**Kick-off: wooden walking robot kit**

School suppliers and museum shops ask us for a wooden robot that children of 6 to 12 build at a table and then watch walk on two legs. Our construction kits have nothing that walks. Plan for 20,000 kits a year, at a works cost of no more than €6 each without cells and carton.

**What it must do**
- Walk on a level table at 40 mm/s or more, its head moving in time.
- Stay standing wherever it is switched off, also on a 5 degree slope.
- Stand no more than 200 mm high, 100 mm wide and 140 mm long, and weigh no more than 180 g with cells.
- Run at 3 V on AA cells that are changed without tools.
- Go together with a small screwdriver and wood glue: no soldering, and no way to connect the supply reversed.
- Bear being picked up by any part. Use is indoors and dry.
- Pass EN 71-1 and EN 62115.

**What it must use**

The 1:48 gearmotor (3 V, 1 W) that our other kits share:
- Body 22.5 x 18.8 mm, 64.2 mm long, plus a nose tab 5 mm long, 5 mm wide and 2.6 mm thick.
- Shaft across the 18.8 mm width and out at both sides, 11.2 mm from the nose: 36.8 mm overall, diameter 5.4, 3.6 across flats over the last 7.9 mm, end holes of 1.9.
- Two mounting holes of diameter 3, 17.5 mm apart, 20.6 mm from the shaft.
- At 3 V: 90 rpm free, 0.020 N m rated, 0.039 N m at stall.

Children will try a 6 V pack from another kit. The gearmotor then stalls at 0.078 N m, and whatever it drives must survive that.

**Who makes it**

We have routers, laser cutters, saws, small moulding presses, printing and a packing line. Regular suppliers do castings, stampings, turned and headed parts, springs, wire, textiles and electronics.

The designer's answer:

### What one step asks of the gearmotor

The drive lifts the robot once per step. At the 180 g limit and a crank throw of 9 mm, the static bound is 0.18 x 9.81 x 9 = 16 mN m, against 20 rated. A throw of 12 would ask 21 before any friction.

The sole moves at most 2 x 9 x 91.5/59 = 28 mm a step. The swing foot lands early, so I count on 23. At a mean load of 0.011 N m the shaft turns at 90 x (1 - 0.011/0.039) = 65 rpm, which gives just under 50 mm/s. A throw of 6, scaled the same way, gives 37 mm/s and misses the 40. So the throw is 9. The two fuses in the red lead take up to 0.25 V. Running free, the motor loses 0.4 of its 3 V in the winding and turns at 90 rpm on the other 2.6, so the fuses cost 90 x 0.25/2.6 = 9 rpm and leave 56 rpm and 43 mm/s.

### One gearmotor, two opposed legs

| Question | Taken | Rejected, and why |
|---|---|---|
| Drive | One gearmotor, a crank on each shaft end, half a turn apart | Two gearmotors: 31 g and the dearest item again, and nothing keeps the legs in step |
| Its attitude | Upright, shaft low | Lying back: it reaches 53 mm behind the shaft, past the heel support (30 mm in mid stride), and the legs' upper guide needs its own mast |
| Upper guide | A slot in the leg, on a fixed rod | A rocker link: one more link and two more pivots a side |
| Sideways balance | Toe and heel bars that cross under the body | Full soles that cross the centre line: they collide twice a turn, when both feet are at the same height |

### Standing on one foot

A foot that stands flat touches the floor at three points. Outside the leg, a key stands 33 to 38 mm from the centre line. Two bars, 86 mm apart, carry nubs 16 to 18 mm beyond the centre line on the other side. The body's middle therefore lies inside the triangle, and no weight shift is needed. There is no ankle joint.

### A leg that is one plate

Leg, arm and claw are one 3 mm plate. It turns on the crank pin and slides on a 2 mm shoulder rod 59 mm above the shaft; the motor's end is at 53. Pin to rod varies from 50 to 68 mm. The slot, 35.5 to 71.5, leaves the rod 2.5 mm at the upper end and 13.5 at the lower.

With the crank upright, a foot held and the motor stalled at 6 V, the pin pushes with 78/9 = 8.7 N and the rod takes 8.7 x 32.5/82.5 = 3.4 N. At 14.5 mm from the rail that is 63 MPa in the rod. Steel wire bears it easily; a wooden dowel this thin would be near its limit. Nearer the crank's dead centre the rod's load rises with the pin's, so the jam test must cover the rod too.

Four loose washers stand between rail and leg. The builder squeezes the shoulder collars on against a 1 mm card, so each leg has 1 mm along the rod whatever the sheet's thickness.

The rod is 70 mm long and ends level with its collars. The builder sets it in the middle, with 19 mm out of each rail: 2 mm off, it would miss the ring in one collar and stand out of the other. At 77 it would stand 3.5 mm out of each, where it could hurt a child. Six sheets lie between the rail's inner face and the collar. At their thickest they move it 6 x 0.15 = 0.9 mm outward, and the rod then only just fills the ring in its bore, so the grip must be tried on that sheet. At their thinnest the rod stands 0.9 mm out, which the safety test must judge.

### Cranks for a 6 V stall

Each crank is four flat-sided plies and a disc.
- The innermost ply is pressed on the shaft's flats and passes the torque to two wooden keys 8.2 mm from the axis: 78/16.4 = 4.8 N each.
- On the flats, each loaded half is 2.0 x 3 mm and carries about 29 N, a mean of 4.8 MPa. The wood there needs a stall test.
- A screw clamps only the outermost ply, on a nylon spacer against the shaft's end. 100 N of pull on the 7/3.2 mm ring is 3.3 MPa, and the crank can't be drawn onto the gearbox.
- The pin's journal stops on the disc and leaves the 3 mm leg 0.6 mm of end play.

### A torso closed round the gearmotor

Chest and back lie on the gearmotor's front and rear faces, 22.5 mm apart, and the lower rails on its sides. Two rods pass through rails and mounting holes, lying low and inward in the holes. The floor is pressed on until it meets the nose and wedges the gearmotor up against them. Below the waist the plates narrow to 21 mm, since the cranks start 13.4 mm from the centre.

### A head thrown by the shoulders

The head rocks 16 degrees each way on a pin in the bridge. A rising shoulder cap reaches 4.3 mm under its edge and pushes it 9 degrees past upright; its own weight does the rest. This needs no second drive.

### Twenty-seven shapes, one thickness

A kit holds 59 wooden pieces in 27 shapes. Moulds for 27 shapes would weigh on a €6 kit. Routing leaves round corners in slots that take square tabs. Laser cutting needs no tool, leaves square corners, and lets each piece stay in its sheet on two small bridges. It asks for flat pieces in one thickness. Slots are 0.1 mm shorter than their tabs, for grip, and 0.2 wider than the sheet, whose thickness scatters.

| Pieces | Material | Process |
|---|---|---|
| Torso, cranks, legs, feet, neck, head | plywood, 3 mm | laser-cut; holes that hold a rod or pin drilled to 2.0 mm |
| Shoulder rod, two motor rods, neck pin | steel C45, 2 mm | cut from drawn wire, nickel-plated |
| Two crank pins | cold-heading steel C10C | cold-headed, nickel-plated |
| Eight collars | LDPE | injection-moulded |
| Gearmotor, cell holder, cells, connector, screws, spacers, tape | – | bought |

At 40,000 a year, heading the pins saves the bar that turning would cut away. The 160,000 collars carry one small mould. They push on by hand, so the rods need no thread.

### Cells, switch and leads

The gearmotor fills the torso, so an open holder for two AA cells is taped to the back. A knife switch on its top end links the cells and is the stop. The pack's two poles lie at the other end, with a barrier between them. Without a guard both cells could go in the wrong way round, and the robot would walk backward. So two ribs beside each plus contact stand 0.6 mm above it: a cell's pip, at least 1 mm high, reaches the contact between them, and a flat end doesn't. Holder and gearmotor come with leads and a keyed two-pole connector. The motor leads are gripped in a slit in the back plate and pass over the shoulder rod; they cross no moving joint. Leads, switch and connector bear 2 A, and the motor draws about 1.1 A stalled at 3 V. Stalled on a 6 V pack it would draw about 2.2 A, slightly more than the leads and the connector are rated for. So the red lead has a resettable fuse on each side of the plug, since a foreign pack bypasses the holder: one on the pack's plus pole, one on the motor's plus terminal. Each holds 0.75 A and trips at 1.5 A. Walking takes 0.42 A: 0.15 running free, and 0.95 x 0.011/0.039 = 0.27 for the load. It needs some time to trip, so that case belongs in the EN 62115 test. A stall at 3 V may never trip it, so the motor's heat must be measured there too; if it gets too hot, the fuses must trip at less. The fuses must have no more than 0.3 ohm each: the two then take 0.42 x 0.6 = 0.25 V from the walking motor. At 0.45 ohm each they would take 0.38 V, and the robot would walk at just under 40 mm/s.

### Build order and service

1. Press the rails into the chest, then the bridge with its neck.
2. Lay in the gearmotor; add back plate, motor rods with collars, and floor.
3. Put in the shoulder rod, with 19 mm out of each rail. On each side fit hub washer, crank, screw and shoulder washers, then the leg with its foot, the crank pin and the collars.
4. Build the head and press it on.
5. Tape on holder and socket, plug in, and add the cells.

Cells snap out by hand. With pin and leg off, the crank screw is reached through the disc.

### Against the brief

| Target | Verdict |
|---|---|
| 40 mm/s | To be tested; estimate 43 with fuses of 0.3 ohm, just under 50 without them. At 2.9 V it falls to about 40, so how long a set of cells keeps the pace must be measured; if too briefly, the fuses need less resistance |
| Head moves with the walk | Met by geometry: 9 degrees past upright, stops at 16; friction to be tested |
| Stands on 5 degrees at any crank angle | To be tested; estimate 10 |
| 200 x 100 x 140 mm | Met: under 175 high, about 78 wide, 122 long at full stride |
| 180 g | Estimate 140; to be weighed |
| 3 V, AA cells, no tools | Met: 2 x 1.5 V in series, and the cells snap out by hand |
| Screwdriver and glue, no soldering | No soldering: met, the leads come crimped. The rest isn't shown: thumb forces to be tested with children, and the kit must bring the 1 mm card and a gauge for the rod's 19 mm, which the model doesn't have yet |
| No reversed supply | Met by geometry: the plug is keyed, and the ribs keep a cell that is the wrong way round 0.6 mm off its plus contact |
| Drive survives 0.078 N m | To be tested, at the shaft's flats, the shoulder rod and the pin's hole in the disc, also with a foot jammed near the crank's dead centre, where the pin's force rises above 8.7 N |
| Picked up by any part | To be tested; the head is only pressed on its neck and must carry 0.18 x 9.81 = 1.8 N, or be glued |
| Indoors and dry | Met: the wood can stay unfinished |
| EN 71-1, EN 62115 | Missed in part: the cells and the pack's two poles have no cover; the rest is to be tested |
| 20,000 a year | Not shown: the processes suit it, but the machine hours for 1,180,000 laser-cut pieces and 240,000 drilled holes must be worked out |
| €6 | Not costed: prices of the bought items and the cutting time are needed before release; served by one gearmotor, one sheet thickness, tool-free cutting and headed pins |

A trade-off that I accept, since the brief asks for 5 degrees:
- The cells hang behind the body, so facing uphill in mid stride it goes over backward from about 11 degrees.

Still open:
- With much more than 1 mm of play at the shoulders the robot rocks itself over sideways, so the card matters. Whether the collars keep their place over long walking is to be tested; if they creep, they need a tighter ring.

One thing could hurt a child and must change before release:
- The holder has no cover. Besides its fuse it needs a cover over the cells and the pack's two poles that snaps off by hand and leaves out the knife switch, since whatever bridges that only starts the motor. Its catch, the leads' way out of it, its grams and its price are to be worked out, and the model doesn't have it yet.

design.py (build123d, millimetres) builds the pieces and their assembly, and ends with product, the parts list, where each made piece names the folder of its shop programs. Its other words: bodies: what moves as one, the first standing still; joins: how the copies of a body hold; joints: a tree, each at 0 in the pose drawn; flexible: thin and springy; stops: copies that meet at the end of a range; loops: pins that close a linkage; couples: gears, screws, belts and cables; followers: pushed along until they touch; cables: drawn only; order: each copy with the way it comes from, and how far; show: about six seconds of the product at work; along: threaded on before the wire is fixed; pushed: stays until it is moved on; yearly: how many are made in a year; spec: the ratings, loads, sizes and flows of such a product; drives: what moves each axis; tools: tool points with their payload; balances: it walks, flies, swims or balances. Part 1 of 2:

FILE: design.py
"""A plywood biped kit. One gearmotor turns two opposed cranks; each swings a slotted leg, whose shoulder cap rocks the head."""
from math import acos, atan2, cos, degrees, hypot, pi, radians, sin, tan

from build123d import *


# Torso frame: origin on the output shaft, x to the robot's left, -y forward, z up.

# Sheet and fits
PLY = 3  # sanded sheet, within 0.15
PLY_PLAY = 0.2  # a slot is this much wider than the sheet, whose thickness scatters
GRIP = 0.1  # a slot is this much shorter than its tab
RIB_R = 1  # crush rib in a notch that grips across the sheet's thickness
ROD_D = 2  # the holes that hold a rod are drilled to its size: the fibres close on it, and a thumb pushes it through
RUN_PLAY = 0.4  # of a cut hole that runs on a rod, pin or shaft
RUN_D = ROD_D + RUN_PLAY
EDGE_R = 3  # corners of the floor, caps and feet
COLLAR_D, COLLAR_L = 5.2, 3
COLLAR_RING_D, COLLAR_RING_L = 1.8, 1
LEAD_IN = 0.3

# TT gearmotor, 1:48, shaft at both ends
BOX_W, BOX_D, BOX_WALL = 18.8, 22.5, 1.3
BOX_NOSE, BOX_TOP, BOX_R = 11.2, 26, 4
NOSE_TAB_T, NOSE_TAB_W, NOSE_TAB_L = 2.6, 5, 5
SHAFT_D, SHAFT_FLATS, SHAFT_L, FLAT_L = 5.4, 3.6, 36.8, 7.9
SHAFT_PILOT, SHAFT_PILOT_L = 1.9, 8
MOUNT_D, MOUNT_PITCH, MOUNT_Z = 3, 17.5, 20.6
PEG_D, PEG_H = 4, 2
SEAT_W, SEAT_TOP = 17, 37  # the sleeve round the motor
LUG_W, LUG_H, LUG_OUT, LUG_Z = 5, 2, 2, 31
STRAP_W, STRAP_T = 9, 0.8
BOX_SCREW_D, BOX_SCREW_L, BOX_SCREW_HEAD, BOX_SCREW_SINK = 2, 14, 3.6, 1.6
BOX_SCREW_PITCH, BOX_SCREW_Z = 12.4, 23.2
RUN = 0.1  # clearance inside the gearmotor
SHAFT_RPM, RATED_TORQUE, STALL_TORQUE = 90, 0.02, 0.039  # at 3 V, N m
LISTED_TORQUE = 0.078  # its stall at 6 V, which the cranks must bear too

# Its gears, each (teeth, profile shift, from x, to x)
MODULE, PRESSURE, BACKLASH = 0.5, 20, 0.1
GEAR_PIN_Z, GEAR_PIN_L = 11.25, 17.6
MOTOR_PINION = (8, 0, 0, 4.5)
CROWN_TEETH, CROWN_D, CROWN_BACK, CROWN_FACE, CROWN_TIP, CROWN_RIM, CROWN_FLANK = 26, 14, -4, -2.7, -1.65, 1, 22
CROWN_THINNING = 0.12  # each flank
FIRST_PINION, FIRST_WHEEL = (9, 0.4, CROWN_FACE, 1.2), (36, -0.4, -1.1, 0.8)
SECOND_PINION, SECOND_WHEEL = (16, 0.3, 0.8, 4.9), (28, 0.2, 2.8, 4.6)
THIRD_PINION, THIRD_WHEEL = (14, 0.3, 4.6, 8), (30, 0.2, 5, 8)
SHAFT_BOSS_D, PIN_BOSS_D = 8, 4

# Its size 130 motor, heights from the front face
CAN_D, CAN_FLATS, CAN_L, CAN_WALL = 20, 15, 20, 0.5
BRUSH_CAP_L, BRUSH_CAP_WALL, REAR_BOSS_D, REAR_BOSS_L = 5, 1, 10, 2
FRONT_BOSS_D, FRONT_BOSS_L = 6, 1.6
ROTOR_D, ROTOR_FROM, ROTOR_TO = 13, 5, 14
ROTOR_FRONT, ROTOR_REAR = 9.5, 27
POLES, POLE_W, POLE_SHOE, POLE_GAP, COIL_W, COIL_H = 3, 2, 1, 1.5, 5, 3
COMMUTATOR_D, COMMUTATOR_FROM = 4, 18
MAGNET_BORE, MAGNET_W, MAGNET_FROM, MAGNET_L = 13.8, 11, 3, 13
BRUSH_T, BRUSH_W, BRUSH_Z = 0.3, 2, 22
TERMINAL_Y, TERMINAL_OUT = 5.8, 9

# Resettable fuses in the red lead, with their sleeves: each holds 0.75 A, trips at 1.5 A and has no more than 0.3 ohm
FUSE_L, FUSE_W, FUSE_T = 5, 3.6, 1.5
FUSE_X = CAN_FLATS / 2 + RUN + FUSE_W / 2  # the motor's fuse stands on the plus terminal, beside the brush cap

# Torso
TORSO_GAP = BOX_D  # chest and back lie on the TT gearmotor
WAIST_W, HIP_W = 33, 21
DOME_Z, STEP_Z = 65, 16
FLOOR_Z, FLOOR_SEAM = -BOX_NOSE, 0.2  # the floor stops on the gearmotor, this far short of the plates' shoulders
STEP_R = 2.9
LOBE_X, LOBE_R = 13.5, 7
SHOULDER_Z = 59
RAIL_H, RAIL_TAB = 10, 5.5
UPPER_RAIL_X = 13
LOWER_RAIL_X, LOWER_RAIL_Z = BOX_W / 2, 22  # the collars hold these rails against the gearmotor's sides
WIDE_TAB = 10
BRIDGE_W, BRIDGE_Z = 19, 75
FLOOR_L = 34
MOTOR_ROD_L, MOTOR_ROD_SEAT = 32, 30  # these rods lie low in the mounting holes, so many degrees inward, and hold the gearmotor down on the floor
MOTOR_ROD_PITCH = MOUNT_PITCH - (MOUNT_D - ROD_D) * sin(radians(MOTOR_ROD_SEAT))
MOTOR_ROD_Z = MOUNT_Z - (MOUNT_D - ROD_D) / 2 * cos(radians(MOTOR_ROD_SEAT))

# Cranks
THROW = 9
CRANK_D, CRANK_W, CRANK_PLIES = 26, 11, 4
HUB_D = 13
KEY_W, KEY_L, KEY_AT = 5, 14.5, 8.2
SPACER_D, SPACER_BORE, SPACER_L = 7, 3.2, 4
CRANK_BORE = 7.5  # sinks the screw's head under the leg
SCREW_D, SCREW_L, SCREW_FLANGE, SCREW_HEAD, SCREW_H = 2.3, 14, 7, 4.2, 2.2
PIN_L, PIN_HEAD_D, PIN_HEAD_H = 13, 4.2, 0.9
PIN_JOURNAL_D, PIN_GRIP = 3, 0.03  # the shank is this much over its hole in the disc: a thumb's press
DISC_X = SHAFT_L / 2 + SPACER_L + PLY
STACK_X = DISC_X - CRANK_PLIES * PLY

# Legs, from the crank pin. They run waxed on pin and rod, and the pin's shoulder sets their end play.
LEG_PLAY = 0.3  # at each face
LEG_X = DISC_X + PLY + LEG_PLAY
PIN_JOURNAL_L = PLY + 2 * LEG_PLAY
LEG_W, LEG_TOP, LEG_BOTTOM = 20, 74.5, -26
SLOT_W, SLOT_FROM, SLOT_TO = 2.5, 35.5, 71.5
ARM_W, ARM_Z, ARM_DROP, ARM_L = 10, 31, 20, 18.5
CLAW_D, CLAW_BORE, CLAW_MOUTH = 13, 7.6, 5
ELBOW_Z, ELBOW_RAKE, ELBOW_R = 33, 32, 12
CLAW = Pos(-LEG_W / 2, ARM_Z) * Rot(0, 0, ARM_DROP) * Pos(-ARM_L, 0)
CAP_L, CAP_W, CAP_OUT = 22, 16, 2.5
WASHER_D, WASHERS = 10, 4
SHOULDER_PLAY = 1  # of each leg along the rod, whatever the sheet: both collars are squeezed on against a card this thick, with the legs on their washers
SHOULDER_COLLAR_X = UPPER_RAIL_X + PLY + WASHERS * PLY + PLY + SHOULDER_PLAY  # past rail, washers and leg
SHOULDER_ROD_L = 2 * (SHOULDER_COLLAR_X + COLLAR_L)  # level with its collars, so that no end stands out

# Feet
FOOT_L, FOOT_RAIL, PRONG_L = 96, 10, 20
BAR_L, BAR_ABOVE, BAR_BELOW, LAP = 42, 3, 5.5, 4  # heights from the top of the foot
NUB_W, NUB_INSET, SOLE = 2, 0.8, 6.5
ANKLE_W, ANKLE_H, ANKLE_TOE_R = 7, 10.5, 1
ANKLE_TAB_L = 2.6  # ends inside the leg, since the crank disc sweeps over it
ANKLE_NOTCH = (FOOT_RAIL - PLY) / 2 + PLY_PLAY
FOOT_X = LEG_X + PLY / 2
PRONG_X = FOOT_X + FOOT_RAIL / 2 - PRONG_L
BAR_Y = (FOOT_L - FOOT_RAIL) / 2
BAR_X = PRONG_X + 2 * LAP

# Head, from its underside
HEAD_W, HEAD_D, WALL_H, HEAD_TAB = 45, 30, 35.5, 5
FACE_INSET, SIDE_INSET = 1.5, 2
MOUTH_R, MOUTH_Z = 5.5, 15.5
VISOR_W, VISOR_H, VISOR_Z = 36, 15, 27
EYE_X, EYE_R, EYE_W, EYE_DROP = 10.3, 4.5, 2.1, 0.8
EAR_D, EAR_PLIES = 13, 2
FACE_Y = HEAD_D / 2 - FACE_INSET
SIDE_X = HEAD_W / 2 - SIDE_INSET
WALL_Z = PLY + WALL_H / 2

# Neck, from its axis in the middle of the bridge
NECK_Z = BRIDGE_Z + PLY / 2
NECK_SWING, NECK_H = 16, 7
NECK_W, NECK_SHOULDER_W, NECK_PLIES, NECK_PLAY = 7, 13, 2, 0.4
NECK_LUG_W, NECK_LUG_H, NECK_LUG_TAB = 9, 2, 7  # its height above the bridge
NECK_PIN_L = (NECK_PLIES + 2) * PLY
NECK_OPENING_W, NECK_OPENING_L = 9, NECK_PLIES * PLY + 2 * NECK_PLAY

# Holder for two AA cells (IEC LR6): a knife switch links them at its top end, and the leads leave at the bottom
HOLDER_W, HOLDER_L, HOLDER_H, HOLDER_WALL, HOLDER_END, HOLDER_Z = 32, 58, 15, 1.2, 1.5, 35
HOLDER_WINDOW, HOLDER_SILL, HOLDER_LIP, HOLDER_SLIT = 26, 6, 13, 3
HOLDER_HOLE_D, HOLDER_HOLE_X, HOLDER_HOLE_Z = 2.5, 12.5, 11
BARRIER_H = 3  # between the two poles
PLUS_RIB_W, PLUS_RIB_L, PLUS_RIB_PITCH = 1.5, 2.5, 9
PLUS_RIB_H = 0.6  # above the plus contact: a pip is at least 1 high and reaches it, a flat end doesn't
CELL_D, CELL_L, CELL_PIP_D, CELL_PIP_H, CELL_PLAY = 14.3, 50.3, 5.1, 1.2, 0.6
CELL_X, CELL_Z = 7.5, HOLDER_WALL + CELL_D / 2
CONTACT_D, CONTACT_T, EYELET_D, EYELET_FLATS, EYELET_HEAD = 7, 0.5, 2.4, 1.6, 4
SPRING_D, SPRING_TIP_D, SPRING_WIRE, SPRING_TURNS = 6, 3.6, 0.6, 3
SPRING_L = HOLDER_L - 2 * HOLDER_END - 2 * CONTACT_T - CELL_L  # fitted; 8 free
SPRING_SEAT = Rot(180, 0, 0) * Pos(0, 0, HOLDER_END + CONTACT_T)
FORK_W, FORK_H, FORK_T, FORK_AT, FORK_PINCH = 3, 5, 0.4, 3, 0.08
BLADE_L, BLADE_W, BLADE_T, BLADE_PIN = 18.5, 3, 0.6, 1.2
SWITCH_SWING = 180
KNOB_L, KNOB_D = 4, 3.6
TAPE_W, TAPE_L, TAPE_T = 20, 50, 1

# JST PH plug and in-line socket, two poles, under the holder
PLUG_W, PLUG_T, PLUG_L, PLUG_PITCH = 5.8, 4.5, 6.85, 2
PLUG_KEY_W, PLUG_DEPTH = 1.2, 5
SOCKET_L, SOCKET_WALL, SOCKET_PLAY, SOCKET_Z = 11, 0.8, 0.1, -3
SOCKET_W, SOCKET_T = (size + 2 * (SOCKET_PLAY + SOCKET_WALL) for size in (PLUG_W, PLUG_T))
CRIMP_D, CRIMP_L, POLE_PIN_D, POLE_JAW_T, POLE_PINCH = 1.4, 5, 0.6, 0.2, 0.1

# Leads, and the slit in the back plate where they lie side by side
LEAD_D, LEAD_BEND = 1.2, 4.4
LEAD_SLIT_W, LEAD_SLIT_X, LEAD_SLIT_Z = 1, 11.5, 67.5
RED_BOW, BLACK_BOW, BOW_Z = 33, 39, 18  # how far behind the shaft their slack hangs, and at what height

CRANK_ANGLE = 6


# Shapes that several pieces share

def tab_slot(length, rotation=0):
    """Cuts the slot for a tab of that length into the open sketch, along x unless turned."""
    Rectangle(length - GRIP, PLY + PLY_PLAY, rotation=rotation, mode=Mode.SUBTRACT)


def tongue(width, length):
    """A strip along y whose two ends are tabs, their corners broken to find the slots."""
    with BuildSketch(mode=Mode.PRIVATE) as strip:
        Rectangle(width, length)
        chamfer(strip.vertices(), LEAD_IN)
    return strip.sketch


def lap_slot():
    """The foot's half of a cross lap, with room for glue. Its flared mouth is at the origin; it runs toward +x."""
    half = (PLY + PLY_PLAY) / 2
    side = [(0, half + LEAD_IN), (LEAD_IN, half), (LAP, half)]
    with BuildSketch(mode=Mode.PRIVATE) as slot:
        Polygon(*[(x, -y) for x, y in side], *side[::-1], align=None)
    return slot.sketch


def foot_notch(depth):
    """Takes the foot across its thickness, running from a flared mouth toward +x. Its upper side, at y = 0, lies on the foot and squares the joint;
    the lower side has the play, and near its root a rib that crushes to suit the sheet."""
    low = -PLY - PLY_PLAY
    with BuildSketch(mode=Mode.PRIVATE) as notch:
        Polygon((0, low - LEAD_IN), (LEAD_IN, low), (depth, low), (depth, 0), (LEAD_IN, 0), (0, LEAD_IN), align=None)
        with Locations((depth - RIB_R - LEAD_IN, GRIP / 2 - PLY - RIB_R)):
            Circle(RIB_R, mode=Mode.SUBTRACT)
    return notch.sketch


def double_d(d, flats):
    """A circle with two flats, square to x."""
    with BuildSketch(mode=Mode.PRIVATE) as shape:
        Circle(d / 2)
        Rectangle(flats, d, mode=Mode.INTERSECT)
    return shape.sketch


def corners(sketch, test):
    return [v for v in sketch.vertices() if test(v)]


def near(a, b):
    return abs(a - b) < 0.01


def polar(r, angle):
    return r * cos(angle), r * sin(angle)


def gear_outline(teeth, shift):
    """Involute teeth, one of them on +x."""
    pitch, angle = MODULE * teeth / 2, radians(PRESSURE)
    base, tip, root = pitch * cos(angle), pitch + MODULE * (0.95 + shift), pitch - MODULE * (1.25 - shift)
    thickness = MODULE * (pi / 2 + 2 * shift * tan(angle)) - BACKLASH

    def half(r):
        roll = acos(min(base / r, 1))
        return thickness / (2 * pitch) + tan(angle) - angle - tan(roll) + roll

    start = max(base, root + 0.1)
    flank = (start, (start + tip) / 2, tip)
    with BuildSketch(mode=Mode.PRIVATE) as outline:
        with BuildLine():
            for k in range(teeth):
                mid = 2 * pi * k / teeth
                for side in (-1, 1):
                    Line(polar(root, mid + side * half(start)), polar(start, mid + side * half(start)))
                    ThreePointArc(*[polar(r, mid + side * half(r)) for r in flank])
                Line(polar(tip, mid - half(tip)), polar(tip, mid + half(tip)))
                Line(polar(root, mid + half(start)), polar(root, mid + 2 * pi / teeth - half(start)))
        make_face()
    return outline.sketch


def gear(teeth, shift, start, end):
    with BuildPart(mode=Mode.PRIVATE) as wheel:
        extrude(Pos(0, 0, start) * gear_outline(teeth, shift), end - start, dir=(0, 0, 1))
    return wheel.part


def barrel(d, start, end):
    """A cylinder along z between two heights."""
    with BuildPart(mode=Mode.PRIVATE) as piece:
        with Locations((0, 0, (start + end) / 2)):
            Cylinder(d / 2, abs(end - start))
    return piece.part


# Torso

def torso_outline():
    with BuildSketch(mode=Mode.PRIVATE) as outline:
        with Locations((0, STEP_Z)):
            Rectangle(WAIST_W, DOME_Z - STEP_Z, align=(Align.CENTER, Align.MIN))
            Rectangle(HIP_W, STEP_Z - FLOOR_Z - FLOOR_SEAM, align=(Align.CENTER, Align.MAX))
        fillet(corners(outline, lambda v: near(v.Y, STEP_Z)), STEP_R)
        with Locations((0, DOME_Z)):
            Circle(WAIST_W / 2)
        with Locations((-LOBE_X, SHOULDER_Z), (LOBE_X, SHOULDER_Z)):
            Circle(LOBE_R)
        with Locations((0, FLOOR_Z)):
            add(tongue(WIDE_TAB, 2 * PLY))
        with Locations((0, NECK_Z)):
            tab_slot(WIDE_TAB)
        for x, z in ((UPPER_RAIL_X, SHOULDER_Z), (LOWER_RAIL_X, LOWER_RAIL_Z)):
            with Locations((-x - PLY / 2, z), (x + PLY / 2, z)):
                tab_slot(RAIL_TAB, 90)
    return outline.sketch


def make_chest_plate():
    with BuildPart() as chest:
        extrude(torso_outline(), PLY)
    return chest.part


def make_back_plate():
    """The leads are pushed into a slit in its right edge, which grips them and keeps them from the shoulder cap."""
    with BuildPart() as back:
        with BuildSketch():
            add(torso_outline())
            with Locations((LEAD_SLIT_X - LEAD_D / 2 + LOBE_R, LEAD_SLIT_Z)):
                SlotOverall(2 * LOBE_R, LEAD_SLIT_W, mode=Mode.SUBTRACT)
        extrude(amount=PLY)
    return back.part


def make_upper_rail():
    with BuildPart() as rail:
        with BuildSketch():
            Rectangle(TORSO_GAP, RAIL_H)
            add(tongue(RAIL_TAB, TORSO_GAP + 2 * PLY), rotation=90)
            Circle(ROD_D / 2, mode=Mode.SUBTRACT)
        extrude(amount=PLY)
    return rail.part


def make_lower_rail():
    with BuildPart() as rail:
        with BuildSketch():
            Rectangle(TORSO_GAP, RAIL_H)
            add(tongue(RAIL_TAB, TORSO_GAP + 2 * PLY), rotation=90)
            with Locations((0, MOTOR_ROD_Z - LOWER_RAIL_Z)), GridLocations(MOTOR_ROD_PITCH, 0, 2, 1):  # TT gearmotor mounting holes
                Circle(ROD_D / 2, mode=Mode.SUBTRACT)
        extrude(amount=PLY)
    return rail.part


def make_bridge():
    with BuildPart() as bridge:
        with BuildSketch():
            Rectangle(BRIDGE_W, TORSO_GAP)
            add(tongue(WIDE_TAB, TORSO_GAP + 2 * PLY))
            Rectangle(NECK_OPENING_W, NECK_OPENING_L, mode=Mode.SUBTRACT)  # the neck rocks in it
            with GridLocations(0, NECK_OPENING_L + PLY, 1, 2):
                tab_slot(NECK_LUG_TAB)
        extrude(amount=PLY)
    return bridge.part


def make_torso_floor():
    """Pressed on until it meets the gearmotor's nose, which wedges the gearmotor against the two rods."""
    with BuildPart() as floor:
        with BuildSketch():
            RectangleRounded(HIP_W, FLOOR_L, EDGE_R)
            with GridLocations(0, TORSO_GAP + PLY, 1, 2):
                tab_slot(WIDE_TAB)
            Rectangle(NOSE_TAB_T - GRIP, NOSE_TAB_W + PLY_PLAY, mode=Mode.SUBTRACT)  # grips the TT gearmotor's nose tab
        extrude(amount=PLY)
    return floor.part


def make_shoulder_washer():
    with BuildPart() as washer:
        with BuildSketch():
            Circle(WASHER_D / 2)
            Circle(RUN_D / 2, mode=Mode.SUBTRACT)
        extrude(amount=PLY)
    return washer.part


# Cranks

def make_hub_washer():
    """Loose on the shaft, between gearbox and crank; it carries none of the screw's pull."""
    with BuildPart() as washer:
        with BuildSketch():
            Circle(HUB_D / 2)
            Circle((SHAFT_D + RUN_PLAY) / 2, mode=Mode.SUBTRACT)  # TT gearmotor shaft
        extrude(amount=PLY)
    return washer.part


def crank_outline():
    """Its flat sides leave room for the pin's collar."""
    with BuildSketch(mode=Mode.PRIVATE) as outline:
        add(double_d(CRANK_D, CRANK_W))
        with GridLocations(0, 2 * KEY_AT, 1, 2):
            tab_slot(KEY_W)
    return outline.sketch


def make_drive_ply():
    """The innermost ply: pressed on the shaft's flats, it hands the torque to the two keys."""
    with BuildPart() as ply:
        with BuildSketch():
            add(crank_outline())
            add(double_d(SHAFT_D - GRIP, SHAFT_FLATS - GRIP), mode=Mode.SUBTRACT)  # TT gearmotor shaft
        extrude(amount=PLY)
    return ply.part


def make_crank_ply():
    with BuildPart() as ply:
        with BuildSketch():
            add(crank_outline())
            Circle((SPACER_D + PLY_PLAY) / 2, mode=Mode.SUBTRACT)  # for the spacer
        extrude(amount=PLY)
    return ply.part


def make_seat_ply():
    """The outermost ply: the screw clamps it on the spacer."""
    with BuildPart() as ply:
        with BuildSketch():
            add(crank_outline())
            Circle(RUN_D / 2, mode=Mode.SUBTRACT)
        extrude(amount=PLY)
    return ply.part


def make_crank_disc():
    """Pressed on the keys and glued flat on the seat ply. Two pin holes: the left and the right pin take opposite ones."""
    with BuildPart() as disc:
        with BuildSketch():
            Circle(CRANK_D / 2)
            Circle(CRANK_BORE / 2, mode=Mode.SUBTRACT)
            with GridLocations(2 * THROW, 0, 2, 1):
                Circle(ROD_D / 2, mode=Mode.SUBTRACT)
            with GridLocations(0, 2 * KEY_AT, 1, 2):
                tab_slot(KEY_W)
        extrude(amount=PLY)
    return disc.part


def make_crank_key():
    with BuildPart() as key:
        with BuildSketch():
            add(tongue(KEY_W, KEY_L), rotation=90)
        extrude(amount=PLY)
    return key.part


# Legs and feet

def make_leg():
    """Leg, arm and claw in one plate. Origin at the crank pin, the claw toward -x."""
    back, rake, drop = LEG_W / 2, radians(ELBOW_RAKE), radians(ARM_DROP)

    def elbow(inset):
        top, bottom = LEG_TOP - inset / sin(rake), ELBOW_Z + inset / cos(drop)
        reach = (top - bottom) / (1 / tan(rake) + tan(drop))
        with BuildSketch(mode=Mode.PRIVATE) as bend:
            Polygon((back, bottom), (back + reach, bottom + reach * tan(drop)), (back, top), align=None)
            fillet(bend.vertices().sort_by(Axis.X)[-1], ELBOW_R - inset)
        return bend.sketch

    outer, inner = elbow(0), elbow(ARM_W)
    with BuildPart() as leg:
        with BuildSketch():
            with Locations((0, (LEG_TOP + LEG_BOTTOM) / 2)):
                Rectangle(LEG_W, LEG_TOP - LEG_BOTTOM)
                add(tongue(WIDE_TAB, LEG_TOP - LEG_BOTTOM + 2 * PLY))
            add(outer)
            add(inner, mode=Mode.SUBTRACT)
            with Locations(CLAW):
                Rectangle(ARM_L + ARM_W / 2, ARM_W, align=(Align.MIN, Align.CENTER))
                Circle(CLAW_D / 2)
                Circle(CLAW_BORE / 2, mode=Mode.SUBTRACT)
                Rectangle(CLAW_D, CLAW_MOUTH, align=(Align.MAX, Align.CENTER), mode=Mode.SUBTRACT)
            with Locations((0, (SLOT_FROM + SLOT_TO) / 2)):
                SlotOverall(SLOT_TO - SLOT_FROM, SLOT_W, rotation=90, mode=Mode.SUBTRACT)
            Circle((PIN_JOURNAL_D + RUN_PLAY) / 2, mode=Mode.SUBTRACT)
            with Locations((0, LEG_BOTTOM + ANKLE_H - RAIL_TAB / 2)):
                tab_slot(RAIL_TAB, 90)
        extrude(amount=PLY)
    return leg.part


def make_shoulder_cap():
    """Origin in its slot. The wide side reaches under the head and lifts it."""
    with BuildPart() as cap:
        with BuildSketch():
            with Locations((PLY / 2 + CAP_OUT - CAP_W / 2, 0)):
                RectangleRounded(CAP_W, CAP_L, EDGE_R)
            tab_slot(WIDE_TAB, 90)
        extrude(amount=PLY)
    return cap.part


def make_foot():
    """Origin in the leg's slot, the prongs toward -x."""
    outside, tip = FOOT_RAIL / 2, PRONG_X - FOOT_X
    with BuildPart() as foot:
        with BuildSketch() as outline:
            Rectangle(FOOT_RAIL, FOOT_L)
            with Locations((tip, -BAR_Y), (tip, BAR_Y)):
                Rectangle(PRONG_L, FOOT_RAIL, align=(Align.MIN, Align.CENTER))
                add(lap_slot(), mode=Mode.SUBTRACT)
            fillet(corners(outline, lambda v: near(v.X, outside) and near(abs(v.Y), FOOT_L / 2)), EDGE_R)
            tab_slot(WIDE_TAB, 90)
        extrude(amount=PLY)
    return foot.part


def make_foot_bar():
    """Stands on edge, lapped into a prong; the nub near its free end meets the ground. Origin at the lapped end, level with the top of the foot."""
    notch = mirror(foot_notch(LAP), Plane.YZ)
    with BuildPart() as bar:
        with BuildSketch():
            with Locations((0, BAR_ABOVE)):
                Rectangle(BAR_L, BAR_ABOVE + BAR_BELOW, align=(Align.MAX, Align.MAX))
            with Locations((NUB_INSET - BAR_L, 0)):
                Rectangle(NUB_W, SOLE, align=(Align.MIN, Align.MAX))
            add(notch, mode=Mode.SUBTRACT)
        extrude(amount=PLY)
    return bar.part


def make_ankle_key():
    """Plugs into the leg, hooks round the foot's rail and is its third point on the ground. Origin where leg and foot meet."""
    with BuildPart() as key:
        with BuildSketch() as outline:
            with Locations((0, ANKLE_H)):
                Rectangle(ANKLE_W, ANKLE_H + SOLE, align=(Align.MIN, Align.MAX))
                Rectangle(ANKLE_TAB_L, RAIL_TAB, align=(Align.MAX, Align.MAX))
            chamfer(outline.vertices().group_by(Axis.X)[0], LEAD_IN)
            fillet(corners(outline, lambda v: near(v.X, ANKLE_W) and near(v.Y, ANKLE_H)), EDGE_R)
            fillet(corners(outline, lambda v: near(v.Y, -SOLE)), ANKLE_TOE_R)
            add(foot_notch(ANKLE_NOTCH), mode=Mode.SUBTRACT)
        extrude(amount=PLY)
    return key.part


# Head and neck

def head_lid():
    with BuildSketch(mode=Mode.PRIVATE) as lid:
        Rectangle(HEAD_W, HEAD_D)
        with GridLocations(0, 2 * FACE_Y - PLY, 1, 2):
            tab_slot(HEAD_TAB)
        with GridLocations(2 * SIDE_X - PLY, 0, 2, 1):
            tab_slot(HEAD_TAB, 90)
    return lid.sketch


def head_wall(width):
    with BuildSketch(mode=Mode.PRIVATE) as wall:
        Rectangle(width, WALL_H)
        add(tongue(HEAD_TAB, WALL_H + 2 * PLY))
    return wall.sketch


def make_head_top():
    with BuildPart() as top:
        extrude(head_lid(), PLY)
    return top.part


def make_head_bottom():
    with BuildPart() as bottom:
        with BuildSketch():
            add(head_lid())
            Rectangle(HEAD_TAB - GRIP, NECK_PLIES * (PLY + PLY_PLAY), mode=Mode.SUBTRACT)  # for the neck
        extrude(amount=PLY)
    return bottom.part


def make_face_plate():
    with BuildPart() as face:
        with BuildSketch():
            add(head_wall(HEAD_W))
        extrude(amount=PLY)
        with BuildSketch(Plane.XY.shift_origin((0, MOUTH_Z - WALL_Z))):
            Circle(MOUTH_R)
            Rectangle(2 * MOUTH_R, MOUTH_R, align=(Align.CENTER, Align.MAX), mode=Mode.INTERSECT)
        extrude(amount=PLY, mode=Mode.SUBTRACT)
    return face.part


def make_head_back():
    with BuildPart() as back:
        extrude(head_wall(HEAD_W), PLY)
    return back.part


def make_head_side():
    with BuildPart() as side:
        extrude(head_wall(2 * (FACE_Y - PLY - PLY_PLAY)), PLY)
    return side.part


def make_visor():
    with BuildPart() as visor:
        with BuildSketch():
            SlotOverall(VISOR_W, VISOR_H)
        extrude(amount=PLY)
        with BuildSketch(Plane.XY.shift_origin((0, -EYE_DROP))):
            with GridLocations(2 * EYE_X, 0, 2, 1):
                Circle(EYE_R)
                Circle(EYE_R - EYE_W, mode=Mode.SUBTRACT)
            Rectangle(VISOR_W, EYE_R, align=(Align.CENTER, Align.MAX), mode=Mode.SUBTRACT)
        extrude(amount=PLY, mode=Mode.SUBTRACT)
    return visor.part


def make_ear_disc():
    with BuildPart() as disc:
        with BuildSketch():
            Circle(EAR_D / 2)
        extrude(amount=PLY)
    return disc.part


def make_neck():
    """Carries the head and rocks on the neck pin, until one of its sloping shoulders lies flat on the bridge. Origin on the pin."""
    swing = radians(NECK_SWING)
    slope = [(x, (PLY / 2 + x * sin(swing)) / cos(swing)) for x in (NECK_W / 2, NECK_SHOULDER_W / 2)]
    side = [(NECK_W / 2, 0), *slope, (NECK_SHOULDER_W / 2, NECK_H)]
    with BuildPart() as neck:
        with BuildSketch():
            Circle(NECK_W / 2)
            Polygon(*side, *[(-x, y) for x, y in side[::-1]], align=None)
            with Locations((0, NECK_H)):
                add(tongue(HEAD_TAB, 2 * PLY))
            Circle(RUN_D / 2, mode=Mode.SUBTRACT)
        extrude(amount=PLY)
    return neck.part


def make_neck_lug():
    """Glued into the bridge down to its shoulders; holds one end of the neck pin, which the bridge then shuts in. Origin on the pin."""
    with BuildPart() as lug:
        with BuildSketch() as outline:
            Rectangle(NECK_LUG_TAB, NECK_W)
            chamfer(outline.vertices().group_by(Axis.Y)[0], 2 * LEAD_IN)
            with Locations((0, PLY / 2)):
                Rectangle(NECK_LUG_W, NECK_LUG_H, align=(Align.CENTER, Align.MIN))
            fillet(outline.vertices().group_by(Axis.Y)[-1], NECK_LUG_H - LEAD_IN)
            Circle(ROD_D / 2, mode=Mode.SUBTRACT)
        extrude(amount=PLY)
    return lug.part


# Rods, pins and collars

def rod(length):
    with BuildPart() as piece:
        Cylinder(ROD_D / 2, length)
        chamfer(piece.edges().filter_by(GeomType.CIRCLE), LEAD_IN)
    return piece.part


def make_shoulder_rod():
    return rod(SHOULDER_ROD_L)


def make_motor_rod():
    return rod(MOTOR_ROD_L)


def make_neck_pin():
    return rod(NECK_PIN_L)


def make_crank_pin():
    """The leg runs on its journal, whose shoulder stops on the disc. Origin under the head, the shank toward -z."""
    with BuildPart() as pin:
        Cylinder(PIN_HEAD_D / 2, PIN_HEAD_H, align=(Align.CENTER, Align.CENTER, Align.MIN))
        fillet(pin.edges().filter_by(GeomType.CIRCLE), LEAD_IN)
        Cylinder(PIN_JOURNAL_D / 2, PIN_JOURNAL_L, align=(Align.CENTER, Align.CENTER, Align.MAX))
        Cylinder((ROD_D + PIN_GRIP) / 2, PIN_L, align=(Align.CENTER, Align.CENTER, Align.MAX))
        chamfer(pin.edges().sort_by(Axis.Z)[0], LEAD_IN)
    return pin.part


def make_collar():
    """Pushed on a rod, either way round. A ring in the middle of its bore keeps the grip."""
    bore, ring = (ROD_D - GRIP) / 2, (COLLAR_L - COLLAR_RING_L) / 2
    mouth = [(COLLAR_D / 2, 0), (bore + LEAD_IN, 0), (bore, LEAD_IN), (bore, ring - LEAD_IN), (COLLAR_RING_D / 2, ring)]
    with BuildPart() as collar:
        with BuildSketch(Plane.XZ) as section:
            Polygon(*mouth[::-1], *[(r, COLLAR_L - z) for r, z in mouth], align=None)
            fillet(section.vertices().group_by(Axis.X)[-1], LEAD_IN)
        revolve(axis=Axis.Z)
    return collar.part


def screw(d, length, head_d, head_h, flange_d=0):
    """A cross-recessed pan-head tapping screw. Origin under the head, the shank toward -z."""
    with BuildPart() as piece:
        Cylinder(head_d / 2, head_h, align=(Align.CENTER, Align.CENTER, Align.MIN))
        fillet(piece.edges().sort_by(Axis.Z)[-1], head_h / 2.5)
        if flange_d:
            Cylinder(flange_d / 2, head_h / 4, align=(Align.CENTER, Align.CENTER, Align.MIN))
        Cylinder(d / 2, length, align=(Align.CENTER, Align.CENTER, Align.MAX))
        chamfer(piece.edges().sort_by(Axis.Z)[0], d / 3)
        with BuildSketch(Plane.XY.offset(head_h)):
            Rectangle(d, d / 4)
            Rectangle(d / 4, d)
        extrude(amount=-head_h / 2, mode=Mode.SUBTRACT)
    return piece.part


def make_crank_screw():
    """Draws seat ply and spacer against the end of the shaft, whose flats take the torque. It forms its own thread in the acetal, which locks it."""
    return screw(SCREW_D, SCREW_L, SCREW_HEAD, SCREW_H, SCREW_FLANGE)


def make_crank_spacer():
    """The screw's seat, as wide as its flange: 100 N put 3.3 MPa on the seat ply, and the crank can't be drawn onto the gearbox."""
    with BuildPart() as spacer:
        Cylinder(SPACER_D / 2, SPACER_L, align=(Align.CENTER, Align.CENTER, Align.MIN))
        Hole(SPACER_BORE / 2)
    return spacer.part


# The bought gearmotor. Housing, strap and gears have z along the shaft and y up toward the motor.

def gearbox_half(side):
    """The half toward +z (side 1) or -z (side -1)."""
    inside = BOX_W / 2 - BOX_WALL
    with BuildPart() as half:
        with BuildSketch() as outline:
            with Locations((0, -BOX_NOSE)):
                Rectangle(BOX_D, BOX_NOSE + BOX_TOP, align=(Align.CENTER, Align.MIN))
            fillet(outline.vertices().group_by(Axis.Y)[0], BOX_R)
        extrude(amount=side * BOX_W / 2)
        with BuildSketch():
            add(outline.sketch)
            offset(amount=-BOX_WALL)
            with Locations((0, MOUNT_Z)), GridLocations(MOUNT_PITCH, 0, 2, 1):
                Circle(MOUNT_D / 2 + BOX_WALL / 2, mode=Mode.SUBTRACT)
            with Locations((0, MOUNT_Z)), GridLocations(BOX_D, 0, 2, 1):
                Rectangle(BOX_D - MOUNT_PITCH, 2 * MOUNT_D, align=(Align.CENTER, Align.MIN), mode=Mode.SUBTRACT)
            with Locations((0, BOX_SCREW_Z)), GridLocations(BOX_SCREW_PITCH, 0, 2, 1):
                Circle(BOX_SCREW_HEAD / 2 + BOX_WALL / 2, mode=Mode.SUBTRACT)
        extrude(amount=side * inside, mode=Mode.SUBTRACT)
        # Sleeve for the motor, with the strap's lug
        with BuildSketch(Plane.XZ.offset(-BOX_TOP)):
            add(double_d(BOX_D, SEAT_W), rotation=90)
            add(double_d(CAN_D, CAN_FLATS), rotation=90, mode=Mode.SUBTRACT)
            with Locations((0, -side * BOX_W / 2)):
                Rectangle(BOX_D, BOX_W, mode=Mode.SUBTRACT)
        extrude(amount=BOX_TOP - SEAT_TOP)
        with BuildSketch(Plane.XY.offset(side * SEAT_W / 2)):
            with Locations((0, LUG_Z)):
                Rectangle(LUG_W, LUG_H)
        extrude(amount=side * LUG_OUT)
        if side > 0:  # locating peg, and the screws' counterbores
            with Locations((0, GEAR_PIN_Z)):
                add(barrel(PEG_D, BOX_W / 2, BOX_W / 2 + PEG_H))
            with Locations((0, BOX_SCREW_Z)), GridLocations(BOX_SCREW_PITCH, 0, 2, 1):
                add(barrel(BOX_SCREW_HEAD + 2 * RUN, BOX_W / 2 - BOX_SCREW_SINK, BOX_W / 2), mode=Mode.SUBTRACT)
        else:  # nose tab, and thrust bosses under the first gears
            with BuildSketch():
                with Locations((0, -BOX_NOSE - NOSE_TAB_L / 2)):
                    Rectangle(NOSE_TAB_W, NOSE_TAB_L)
                    Circle(NOSE_TAB_W / 4, mode=Mode.SUBTRACT)
            extrude(amount=NOSE_TAB_T / 2, both=True)
            chamfer(half.edges().group_by(Axis.Y)[0], LEAD_IN)
            add(barrel(SHAFT_BOSS_D, -inside, FIRST_WHEEL[2] - RUN))
            with Locations((0, GEAR_PIN_Z)):
                add(barrel(PIN_BOSS_D, -inside, CROWN_BACK - RUN))
        # Bores
        Cylinder((SHAFT_D + RUN) / 2, BOX_W, mode=Mode.SUBTRACT)
        with Locations((0, GEAR_PIN_Z)):
            Cylinder(ROD_D / 2, GEAR_PIN_L, mode=Mode.SUBTRACT)
        with Locations((0, MOUNT_Z)), GridLocations(MOUNT_PITCH, 0, 2, 1):
            Cylinder(MOUNT_D / 2, BOX_W, mode=Mode.SUBTRACT)
        with Locations((0, BOX_SCREW_Z)), GridLocations(BOX_SCREW_PITCH, 0, 2, 1):
            Cylinder(BOX_SCREW_D / 2, BOX_W, mode=Mode.SUBTRACT)
        with Locations((0, BOX_TOP)):
            Cylinder(FRONT_BOSS_D / 2, 2 * FRONT_BOSS_L, rotation=(90, 0, 0), mode=Mode.SUBTRACT)
    return half.part


def make_gearbox_case():
    return gearbox_half(-1)


def make_gearbox_lid():
    return gearbox_half(1)


def make_gearbox_screw():
    return screw(BOX_SCREW_D, BOX_SCREW_L, BOX_SCREW_HEAD, BOX_SCREW_SINK - RUN)


def make_motor_strap():
    top, bottom = BOX_TOP + CAN_L + BRUSH_CAP_L, LUG_Z - 2 * LUG_H
    with BuildPart() as strap:
        with BuildSketch(Plane.ZY) as section:
            with Locations((0, bottom)):
                Rectangle(SEAT_W + 2 * STRAP_T, top + STRAP_T - bottom, align=(Align.CENTER, Align.MIN))
                Rectangle(SEAT_W, top - bottom, align=(Align.CENTER, Align.MIN), mode=Mode.SUBTRACT)
            fillet(section.vertices().group_by(Axis.Y)[-1], 2 * STRAP_T)
        extrude(amount=STRAP_W / 2, both=True)
        with BuildSketch(Plane.XZ.offset(-top)):
            Circle(REAR_BOSS_D / 2 + 2 * STRAP_T)
        extrude(amount=-STRAP_T)
        with Locations((0, top)):
            Cylinder(REAR_BOSS_D / 2, 4 * STRAP_T, rotation=(90, 0, 0), mode=Mode.SUBTRACT)
        with Locations((0, LUG_Z)):
            Box(LUG_W, LUG_H, 2 * SEAT_W, mode=Mode.SUBTRACT)
    return strap.part


def make_gear_pin():
    return rod(GEAR_PIN_L)


def make_crown_gear():
    flank = tan(radians(CROWN_FLANK))
    pitch_plane = -MODULE * MOTOR_PINION[0] / 2
    root, tip = (MODULE * pi / 4 - CROWN_THINNING + (pitch_plane - z) * flank for z in (CROWN_FACE, CROWN_TIP))
    with BuildPart() as tooth:
        with BuildSketch(Plane.YZ.offset(CROWN_D / 2 - CROWN_RIM - RUN)):
            Polygon((-root, CROWN_FACE), (root, CROWN_FACE), (tip, CROWN_TIP), (-tip, CROWN_TIP), align=None)
        extrude(amount=CROWN_RIM)
    with BuildPart() as crown:
        add(barrel(CROWN_D, CROWN_BACK, CROWN_FACE))
        with PolarLocations(0, CROWN_TEETH):
            add(tooth.part)
        add(gear(*FIRST_PINION))
        add(barrel(ROD_D + BOX_WALL, FIRST_PINION[3], SECOND_WHEEL[2] - RUN))
        Hole((ROD_D + RUN) / 2)
    return crown.part


def make_first_gear():
    """Runs free on the output shaft."""
    with BuildPart() as piece:
        add(gear(*FIRST_WHEEL))
        add(gear(*SECOND_PINION))
        Hole((SHAFT_D + RUN) / 2)
    return piece.part


def make_second_gear():
    with BuildPart() as piece:
        add(gear(*SECOND_WHEEL))
        add(gear(*THIRD_PINION))
        Hole((ROD_D + RUN) / 2)
    return piece.part


def make_output_shaft():
    with BuildPart() as shaft:
        Cylinder(SHAFT_D / 2, SHAFT_L)
        chamfer(shaft.edges().filter_by(GeomType.CIRCLE), LEAD_IN)
        with Locations((0, 0, -(SHAFT_L - FLAT_L) / 2), (0, 0, (SHAFT_L - FLAT_L) / 2)), GridLocations(SHAFT_FLATS + SHAFT_D, 0, 2, 1):
            Box(SHAFT_D, 2 * SHAFT_D, FLAT_L, mode=Mode.SUBTRACT)
        add(gear(*THIRD_WHEEL))
        for end in (-1, 1):
            add(barrel(SHAFT_PILOT, end * SHAFT_L / 2, end * (SHAFT_L / 2 - SHAFT_PILOT_L)), mode=Mode.SUBTRACT)
    return shaft.part


# Its motor: origin on the front face, z toward the brush cap, the flats square to x.

def make_motor_can():
    with BuildPart() as can:
        extrude(double_d(CAN_D, CAN_FLATS), CAN_L)
        extrude(Pos(0, 0, CAN_WALL) * double_d(CAN_D - 2 * CAN_WALL, CAN_FLATS - 2 * CAN_WALL), CAN_L, mode=Mode.SUBTRACT)
        add(barrel(FRONT_BOSS_D, -FRONT_BOSS_L, 0))
        Hole((ROD_D + RUN / 2) / 2)
    return can.part


def make_motor_magnet():
    with BuildPart() as magnet:
        with BuildSketch(Plane.XY.offset(MAGNET_FROM)):
            Circle(CAN_D / 2 - CAN_WALL)
            Circle(MAGNET_BORE / 2, mode=Mode.SUBTRACT)
            Rectangle(MAGNET_W, CAN_D, align=(Align.CENTER, Align.MIN), mode=Mode.INTERSECT)
        extrude(amount=MAGNET_L)
    return magnet.part


def brush(side):
    """A leaf that lies on the commutator and leaves the cap as a solder terminal."""
    leaf, tag = side * (COMMUTATOR_D + BRUSH_T) / 2, side * TERMINAL_Y
    wall = CAN_FLATS / 2 - 2 * BRUSH_CAP_WALL
    with BuildPart(mode=Mode.PRIVATE) as piece:
        with BuildSketch(Plane.XY.offset(BRUSH_Z)):
            with Locations(((wall - BRUSH_W) / 2, leaf)):
                Rectangle(wall + BRUSH_W, BRUSH_T)
            with Locations((wall, (leaf + tag) / 2)):
                Rectangle(BRUSH_T, abs(tag - leaf) + BRUSH_T)
            with Locations((wall, tag)):
                Rectangle(TERMINAL_OUT - wall, BRUSH_T, align=(Align.MIN, Align.CENTER))
        extrude(amount=BRUSH_W / 2, both=True)
    return piece.part


def make_plus_brush():
    return brush(1)


def make_minus_brush():
    return brush(-1)


def make_motor_fuse():
    """Stands on the plus terminal, at the end of the red lead."""
    with BuildPart() as fuse:
        Box(FUSE_W, FUSE_T, FUSE_L, align=(Align.CENTER, Align.CENTER, Align.MIN))
    return fuse.part


def make_brush_cap():
    brushes = brush(-1), brush(1)
    with BuildPart() as cap:
        extrude(Pos(0, 0, CAN_L) * double_d(CAN_D, CAN_FLATS), BRUSH_CAP_L)
        fillet(cap.edges().group_by(Axis.Z)[-1], BRUSH_CAP_WALL)
        extrude(Pos(0, 0, CAN_L) * double_d(CAN_D - 2 * BRUSH_CAP_WALL, CAN_FLATS - 2 * BRUSH_CAP_WALL), BRUSH_CAP_L - BRUSH_CAP_WALL, mode=Mode.SUBTRACT)
        add(barrel(REAR_BOSS_D, CAN_L + BRUSH_CAP_L, CAN_L + BRUSH_CAP_L + REAR_BOSS_L))
        add(barrel(ROD_D + RUN / 2, CAN_L, 2 * CAN_L), mode=Mode.SUBTRACT)
        add(brushes, mode=Mode.SUBTRACT)
    return cap.part


def make_motor_rotor():
    """Shaft, three wound poles and commutator."""
    with BuildPart() as rotor:
        with BuildSketch(Plane.XY.offset(ROTOR_FROM)):
            Circle(ROTOR_D / 2)
            Circle(ROTOR_D / 2 - POLE_SHOE, mode=Mode.SUBTRACT)
            with PolarLocations(ROTOR_D / 2, POLES, start_angle=180 / POLES):
                Rectangle(3 * POLE_SHOE, POLE_GAP, mode=Mode.SUBTRACT)
            with PolarLocations(0, POLES):
                Rectangle((ROTOR_D - POLE_SHOE) / 2, POLE_W, align=(Align.MIN, Align.CENTER))
        extrude(amount=ROTOR_TO - ROTOR_FROM)
        with Locations((0, 0, (ROTOR_FROM + ROTOR_TO) / 2)), PolarLocations(ROTOR_D / 4, POLES):
            Box(COIL_H, COIL_W, ROTOR_TO - ROTOR_FROM + COIL_W - POLE_W)
        add(barrel(ROD_D, -ROTOR_FRONT, ROTOR_REAR))
        add(barrel(COMMUTATOR_D, CAN_WALL + RUN, ROTOR_FROM + POLE_SHOE))  # thrust sleeve
        add(barrel(COMMUTATOR_D, COMMUTATOR_FROM, CAN_L + BRUSH_CAP_L - BRUSH_CAP_WALL - RUN))
    return rotor.part


def make_motor_pinion():
    with BuildPart() as pinion:
        add(gear(*MOTOR_PINION))
        Hole(ROD_D / 2)
    return pinion.part

# The bought holder: origin in the middle of its base, y up along the cells, z away from the robot.

def make_cell_holder():
    inside = HOLDER_L - 2 * HOLDER_END
    with BuildPart() as holder:
        Box(HOLDER_W, HOLDER_L, HOLDER_H, align=(Align.CENTER, Align.CENTER, Align.MIN))
        fillet(holder.edges().filter_by(Axis.Z), HOLDER_WALL)
        with BuildSketch(Plane.XZ):
            with Locations((0, CELL_Z + CELL_PLAY / 2)), GridLocations(2 * CELL_X, 0, 2, 1):
                Circle((CELL_D + CELL_PLAY) / 2)
            with Locations((0, HOLDER_SILL)):
                Rectangle(2 * CELL_X + HOLDER_LIP, HOLDER_H, align=(Align.CENTER, Align.MIN))
        extrude(amount=inside / 2, both=True, mode=Mode.SUBTRACT)
        with BuildSketch(Plane.XY.offset(HOLDER_SILL)):  # finger room, and the slits that free the four clips
            Rectangle(HOLDER_W, HOLDER_WINDOW)
            with GridLocations(0, inside - HOLDER_SLIT, 1, 2):
                Rectangle(HOLDER_W, HOLDER_SLIT)
        extrude(amount=HOLDER_H, mode=Mode.SUBTRACT)
        with BuildSketch(Plane.XZ):  # for the eyelets, and spare ways for leads
            with Locations((0, CELL_Z)), GridLocations(2 * CELL_X, 0, 2, 1):
                add(double_d(EYELET_D, EYELET_FLATS))
            with Locations((0, HOLDER_HOLE_Z)), GridLocations(2 * HOLDER_HOLE_X, 0, 2, 1):
                Circle(HOLDER_HOLE_D / 2)
        extrude(amount=HOLDER_L / 2, both=True, mode=Mode.SUBTRACT)
        with Locations((0, -HOLDER_L / 2, 0)):  # no coin or pin can lie on both poles
            Box(HOLDER_WALL, BARRIER_H, HOLDER_H, align=(Align.CENTER, Align.MAX, Align.MIN))
        rib = CONTACT_T + PLUS_RIB_H  # two beside each plus contact keep off a cell that is the wrong way round
        with Locations(*[(-way * CELL_X, way * (inside - rib) / 2, CELL_Z) for way in (-1, 1)]), GridLocations(PLUS_RIB_PITCH, 0, 2, 1):
            Box(PLUS_RIB_W, rib, PLUS_RIB_L)
    return holder.part


# Its contacts are riveted through the end walls, where flats keep them from turning: origin on the wall's outer face, z outward.

def eyelet():
    with BuildPart(mode=Mode.PRIVATE) as piece:
        add(barrel(CONTACT_D, -HOLDER_END - CONTACT_T, -HOLDER_END))
        extrude(double_d(EYELET_D, EYELET_FLATS), -HOLDER_END)
        add(barrel(EYELET_HEAD, 0, CONTACT_T))
    return piece.part


def sprung_eyelet():
    """An eyelet with the conical spring that presses on a cell's base."""
    length = SPRING_L - SPRING_WIRE / 2
    cone = degrees(atan2(SPRING_TIP_D - SPRING_D, 2 * length))
    with BuildPart(mode=Mode.PRIVATE) as spring:
        with BuildLine():
            coil = Helix(length / SPRING_TURNS, length, SPRING_D / 2, cone_angle=cone)
        with BuildSketch(Plane(coil @ 0, z_dir=coil % 0)):
            Circle(SPRING_WIRE / 2)
        sweep(is_frenet=True)
    with BuildPart(mode=Mode.PRIVATE) as piece:
        add(eyelet())
        add(SPRING_SEAT * spring.part)
    return piece.part


def fork():
    """Two leaves that pinch the blade. The floor between them stops it level."""
    with BuildPart(mode=Mode.PRIVATE) as piece:
        with Locations((0, 0, CONTACT_T + FORK_H)):
            Box(FORK_W, BLADE_T + 2 * FORK_T, FORK_H, align=(Align.CENTER, Align.CENTER, Align.MAX))
            Box(FORK_W, BLADE_T - FORK_PINCH, FORK_H - FORK_AT + BLADE_W / 2, align=(Align.CENTER, Align.CENTER, Align.MAX), mode=Mode.SUBTRACT)
    return piece.part


def make_minus_contact():
    with BuildPart() as contact:
        add(sprung_eyelet())
    return contact.part


def make_plus_contact():
    with BuildPart() as contact:
        add(eyelet())
    return contact.part


def make_switch_post():
    """On the first cell's plus; the blade is riveted into its fork."""
    with BuildPart() as post:
        add(eyelet())
        add(fork())
        with Locations((0, 0, CONTACT_T + FORK_AT)):
            Cylinder((BLADE_PIN + RUN / 2) / 2, FORK_W, rotation=(90, 0, 0), mode=Mode.SUBTRACT)
    return post.part


def make_switch_jaw():
    """On the second cell's minus."""
    with BuildPart() as jaw:
        add(sprung_eyelet())
        add(fork())
    return jaw.part


def make_switch_blade():
    """With its rivet and knob. Origin on the rivet."""
    cheek = BLADE_T / 2 + FORK_T
    with BuildPart() as blade:
        with BuildSketch():
            with Locations((BLADE_L / 2, 0)):
                SlotCenterToCenter(BLADE_L, BLADE_W)
        extrude(amount=BLADE_T / 2, both=True)
        Cylinder(BLADE_PIN / 2, 2 * cheek)
        for way in (-1, 1):
            add(barrel(2 * BLADE_PIN, way * cheek, way * (cheek + FORK_T)))
        with Locations((BLADE_L, 0, 0)):
            Cylinder(KNOB_D / 2, KNOB_L)
    return blade.part


def make_pack_fuse():
    """Lies flat on the plus pole, at the start of the red lead."""
    with BuildPart() as fuse:
        Box(FUSE_L, FUSE_W, FUSE_T, align=(Align.CENTER, Align.CENTER, Align.MIN))
    return fuse.part


def make_cell():
    with BuildPart() as cell:
        add(barrel(CELL_D, 0, CELL_L - CELL_PIP_H))
        chamfer(cell.edges().filter_by(GeomType.CIRCLE), CONTACT_T)
        add(barrel(CELL_PIP_D, CELL_L - CELL_PIP_H, CELL_L))
    return cell.part


def pad(width, length):
    with BuildPart() as tape:
        Box(width, length, TAPE_T, align=(Align.CENTER, Align.CENTER, Align.MIN))
    return tape.part


def make_foam_tape():
    return pad(TAPE_W, TAPE_L)


def make_socket_tape():
    return pad(SOCKET_L, SOCKET_W)


# The bought connector: origin in the floor of the socket, z toward the plug's leads, the poles along x, the key toward +y.

def make_socket():
    with BuildPart() as socket:
        with Locations((0, 0, PLUG_DEPTH)):
            Box(SOCKET_W, SOCKET_T, SOCKET_L, align=(Align.CENTER, Align.CENTER, Align.MAX))
        with BuildSketch():
            Rectangle(PLUG_W + 2 * SOCKET_PLAY, PLUG_T + 2 * SOCKET_PLAY)
            Rectangle(PLUG_KEY_W + 2 * SOCKET_PLAY, SOCKET_T, align=(Align.CENTER, Align.MIN))  # keyway
        extrude(amount=PLUG_DEPTH, mode=Mode.SUBTRACT)
        with GridLocations(PLUG_PITCH, 0, 2, 1):
            Hole(CRIMP_D / 2)
    return socket.part


def make_socket_pin():
    with BuildPart() as pin:
        add(barrel(CRIMP_D, -CRIMP_L, 0))
        add(barrel(POLE_PIN_D, 0, CRIMP_L / 2))
        chamfer(pin.edges().sort_by(Axis.Z)[-1], POLE_PIN_D / 4)
    return pin.part


def make_plug():
    with BuildPart() as plug:
        Box(PLUG_W, PLUG_T, PLUG_L, align=(Align.CENTER, Align.CENTER, Align.MIN))
        chamfer(plug.edges().group_by(Axis.Z)[0], LEAD_IN)
        with Locations((0, PLUG_T / 2, PLUG_L)):
            Box(PLUG_KEY_W, SOCKET_WALL, PLUG_L - LEAD_IN, align=(Align.CENTER, Align.MIN, Align.MAX))  # key
            Box(SOCKET_W, PLUG_T, SOCKET_WALL, align=(Align.CENTER, Align.MAX, Align.MAX))  # finger grip
        with GridLocations(PLUG_PITCH, 0, 2, 1):
            Hole(CRIMP_D / 2)
    return plug.part


def make_plug_contact():
    """Two springy jaws that close on the pin."""
    with BuildPart() as contact:
        add(barrel(CRIMP_D, CRIMP_L - CRIMP_D, CRIMP_L))
        with GridLocations(0, POLE_PIN_D - POLE_PINCH + POLE_JAW_T, 1, 2):
            Box(POLE_PIN_D, POLE_JAW_T, CRIMP_L, align=(Align.CENTER, Align.CENTER, Align.MIN))
    return contact.part


# Where things stand

ACROSS = Location(Plane.YZ)  # a piece's z along the shaft
FACING = Location(Plane.XZ)  # a piece's z forward
LEFT, RIGHT = Location(), Rot(0, 0, 180)
SIDES = (LEFT, RIGHT)


def leg_frame(angle):
    """Origin on the crank pin, z through the shoulder rod."""
    y, z = -THROW * cos(radians(angle)), -THROW * sin(radians(angle))
    return Pos(0, y, z) * Rot(degrees(atan2(y, SHOULDER_Z - z)), 0, 0)


def stance():
    """The torso over the ground, in mid stride: on both ends of the left heel bar, and on the nub of the right toe bar."""
    heel, toe = leg_frame(CRANK_ANGLE), leg_frame(CRANK_ANGLE + 180) * RIGHT
    edge, nub_x, sole = BAR_Y + PLY / 2, BAR_X - BAR_L + NUB_INSET, LEG_BOTTOM - SOLE
    a, b, c = ((frame * Pos(x, edge, z)).position for frame, x, z in ((toe, nub_x, sole), (heel, nub_x + NUB_W, sole), (heel, BAR_X, LEG_BOTTOM - BAR_BELOW)))
    up = (b - a).cross(c - a).normalized()
    up *= 1 if up.Z > 0 else -1
    return Location(Plane(up * up.dot(a), x_dir=Vector(0, 1, 0).cross(up), z_dir=up)).inverse()


def head_tilt():
    """The head lies over until its edge rests on the front of the left shoulder cap."""
    rest = (leg_frame(CRANK_ANGLE) * Pos(0, -CAP_L / 2, LEG_TOP + PLY)).position.Z - NECK_Z
    return degrees(acos(rest / hypot(HEAD_W / 2, NECK_H)) - atan2(HEAD_W / 2, NECK_H))


def meshed(angle, teeth, mate_teeth, toward):
    """The angle at which a gear's mate, which lies in the direction toward, takes its teeth."""
    return toward + 180 + (180 - (angle - toward) * teeth) / mate_teeth


TORSO = stance()
CRANK = TORSO * Rot(CRANK_ANGLE, 0, 0)
LEGS = (TORSO * leg_frame(CRANK_ANGLE), TORSO * leg_frame(CRANK_ANGLE + 180))
LIMBS = [leg * side for leg, side in zip(LEGS, SIDES)]  # +x outward
HEAD_TILT = head_tilt()
PIVOT = TORSO * Pos(0, 0, NECK_Z)
NECK = PIVOT * Rot(0, HEAD_TILT, 0)
HEAD = NECK * Pos(0, 0, NECK_H)
GEARBOX = TORSO * ACROSS
GEAR_PIN = GEARBOX * Pos(0, GEAR_PIN_Z, 0)
MOTOR = TORSO * Pos(0, 0, BOX_TOP)
BACK_Y = TORSO_GAP / 2 + PLY
BACK = TORSO * Pos(0, BACK_Y, HOLDER_Z) * RIGHT * FACING
HOLDER = BACK * Pos(0, 0, TAPE_T)
HOLDER_ENDS = [HOLDER * Pos(0, way * HOLDER_L / 2, CELL_Z) * Rot(-90 * way, 0, 0) for way in (1, -1)]  # top, bottom; z outward
CELL_SEATS = [HOLDER_ENDS[1] * Pos(-CELL_X, 0, 0), HOLDER_ENDS[0] * Pos(CELL_X, 0, 0)]  # at each minus end
SWITCH = HOLDER * Pos(-CELL_X, HOLDER_L / 2 + CONTACT_T + FORK_AT, CELL_Z)
POLE_EYELETS = [HOLDER_ENDS[1] * Pos(way * CELL_X, 0, 0) for way in (1, -1)]  # plus, minus
SOCKET_SEAT = BACK * Pos(0, SOCKET_Z - HOLDER_Z, 0)
CONNECTOR = SOCKET_SEAT * Pos(SOCKET_L / 2 - PLUG_DEPTH, 0, TAPE_T + SOCKET_T / 2) * ACROSS  # the plug goes in from the right
CONNECTOR_POLES = [CONNECTOR * Pos(way * PLUG_PITCH / 2, 0, 0) for way in (1, -1)]  # plus, minus

SECOND_ANGLE = meshed(CRANK_ANGLE, THIRD_WHEEL[0], THIRD_PINION[0], 90)
FIRST_ANGLE = meshed(SECOND_ANGLE, SECOND_WHEEL[0], SECOND_PINION[0], 270)
CROWN_ANGLE = meshed(FIRST_ANGLE, FIRST_WHEEL[0], FIRST_PINION[0], 90)
ROTOR_ANGLE = 180 + (180 + (CROWN_ANGLE - 90) * CROWN_TEETH) / MOTOR_PINION[0]
ROTOR = MOTOR * Rot(0, 0, ROTOR_ANGLE)


# The product's lists

def at(frame, x=0, y=0, z=0):
    return list((frame * Pos(x, y, z)).position)


def along(frame, x=0, y=0, z=0):
    return list((frame * Pos(x, y, z)).position - frame.position)


def copies(name, *numbers):
    return [f"{name}-{n}" for n in numbers or (1,)]


def made(name, material="plywood", finish="plywood"):
    return {"folder": name.lower().replace(" ", "_"), "material": material, "finish": finish}


def part_of(unit, material, finish, grams):
    return {"bought": unit, "material": material, "finish": finish, "grams": grams}


GEARMOTOR = "TT gearbox motor 1:48, 3 V 1 W, shaft at both ends, with leads and resettable fuse 0.75 A"
HOLDER_UNIT = "battery holder 2 x AA, 3 V, with ribs at the plus contacts, knife switch 2 A, resettable fuse 0.75 A and leads"
PLUG = "JST PH plug, 2 poles, 2 A, crimped on the leads"
SOCKET = "JST PH in-line socket, 2 poles, 2 A, crimped on the leads"
WOOD = ["Chest plate", "Back plate", "Upper rail", "Lower rail", "Bridge", "Torso floor", "Shoulder washer", "Hub washer", "Drive ply", "Crank ply", "Seat ply",
        "Crank disc", "Crank key", "Leg", "Shoulder cap", "Foot", "Ankle key", "Foot bar",
        "Neck", "Neck lug", "Head bottom", "Head top", "Face plate", "Head back", "Head side", "Visor", "Ear disc"]
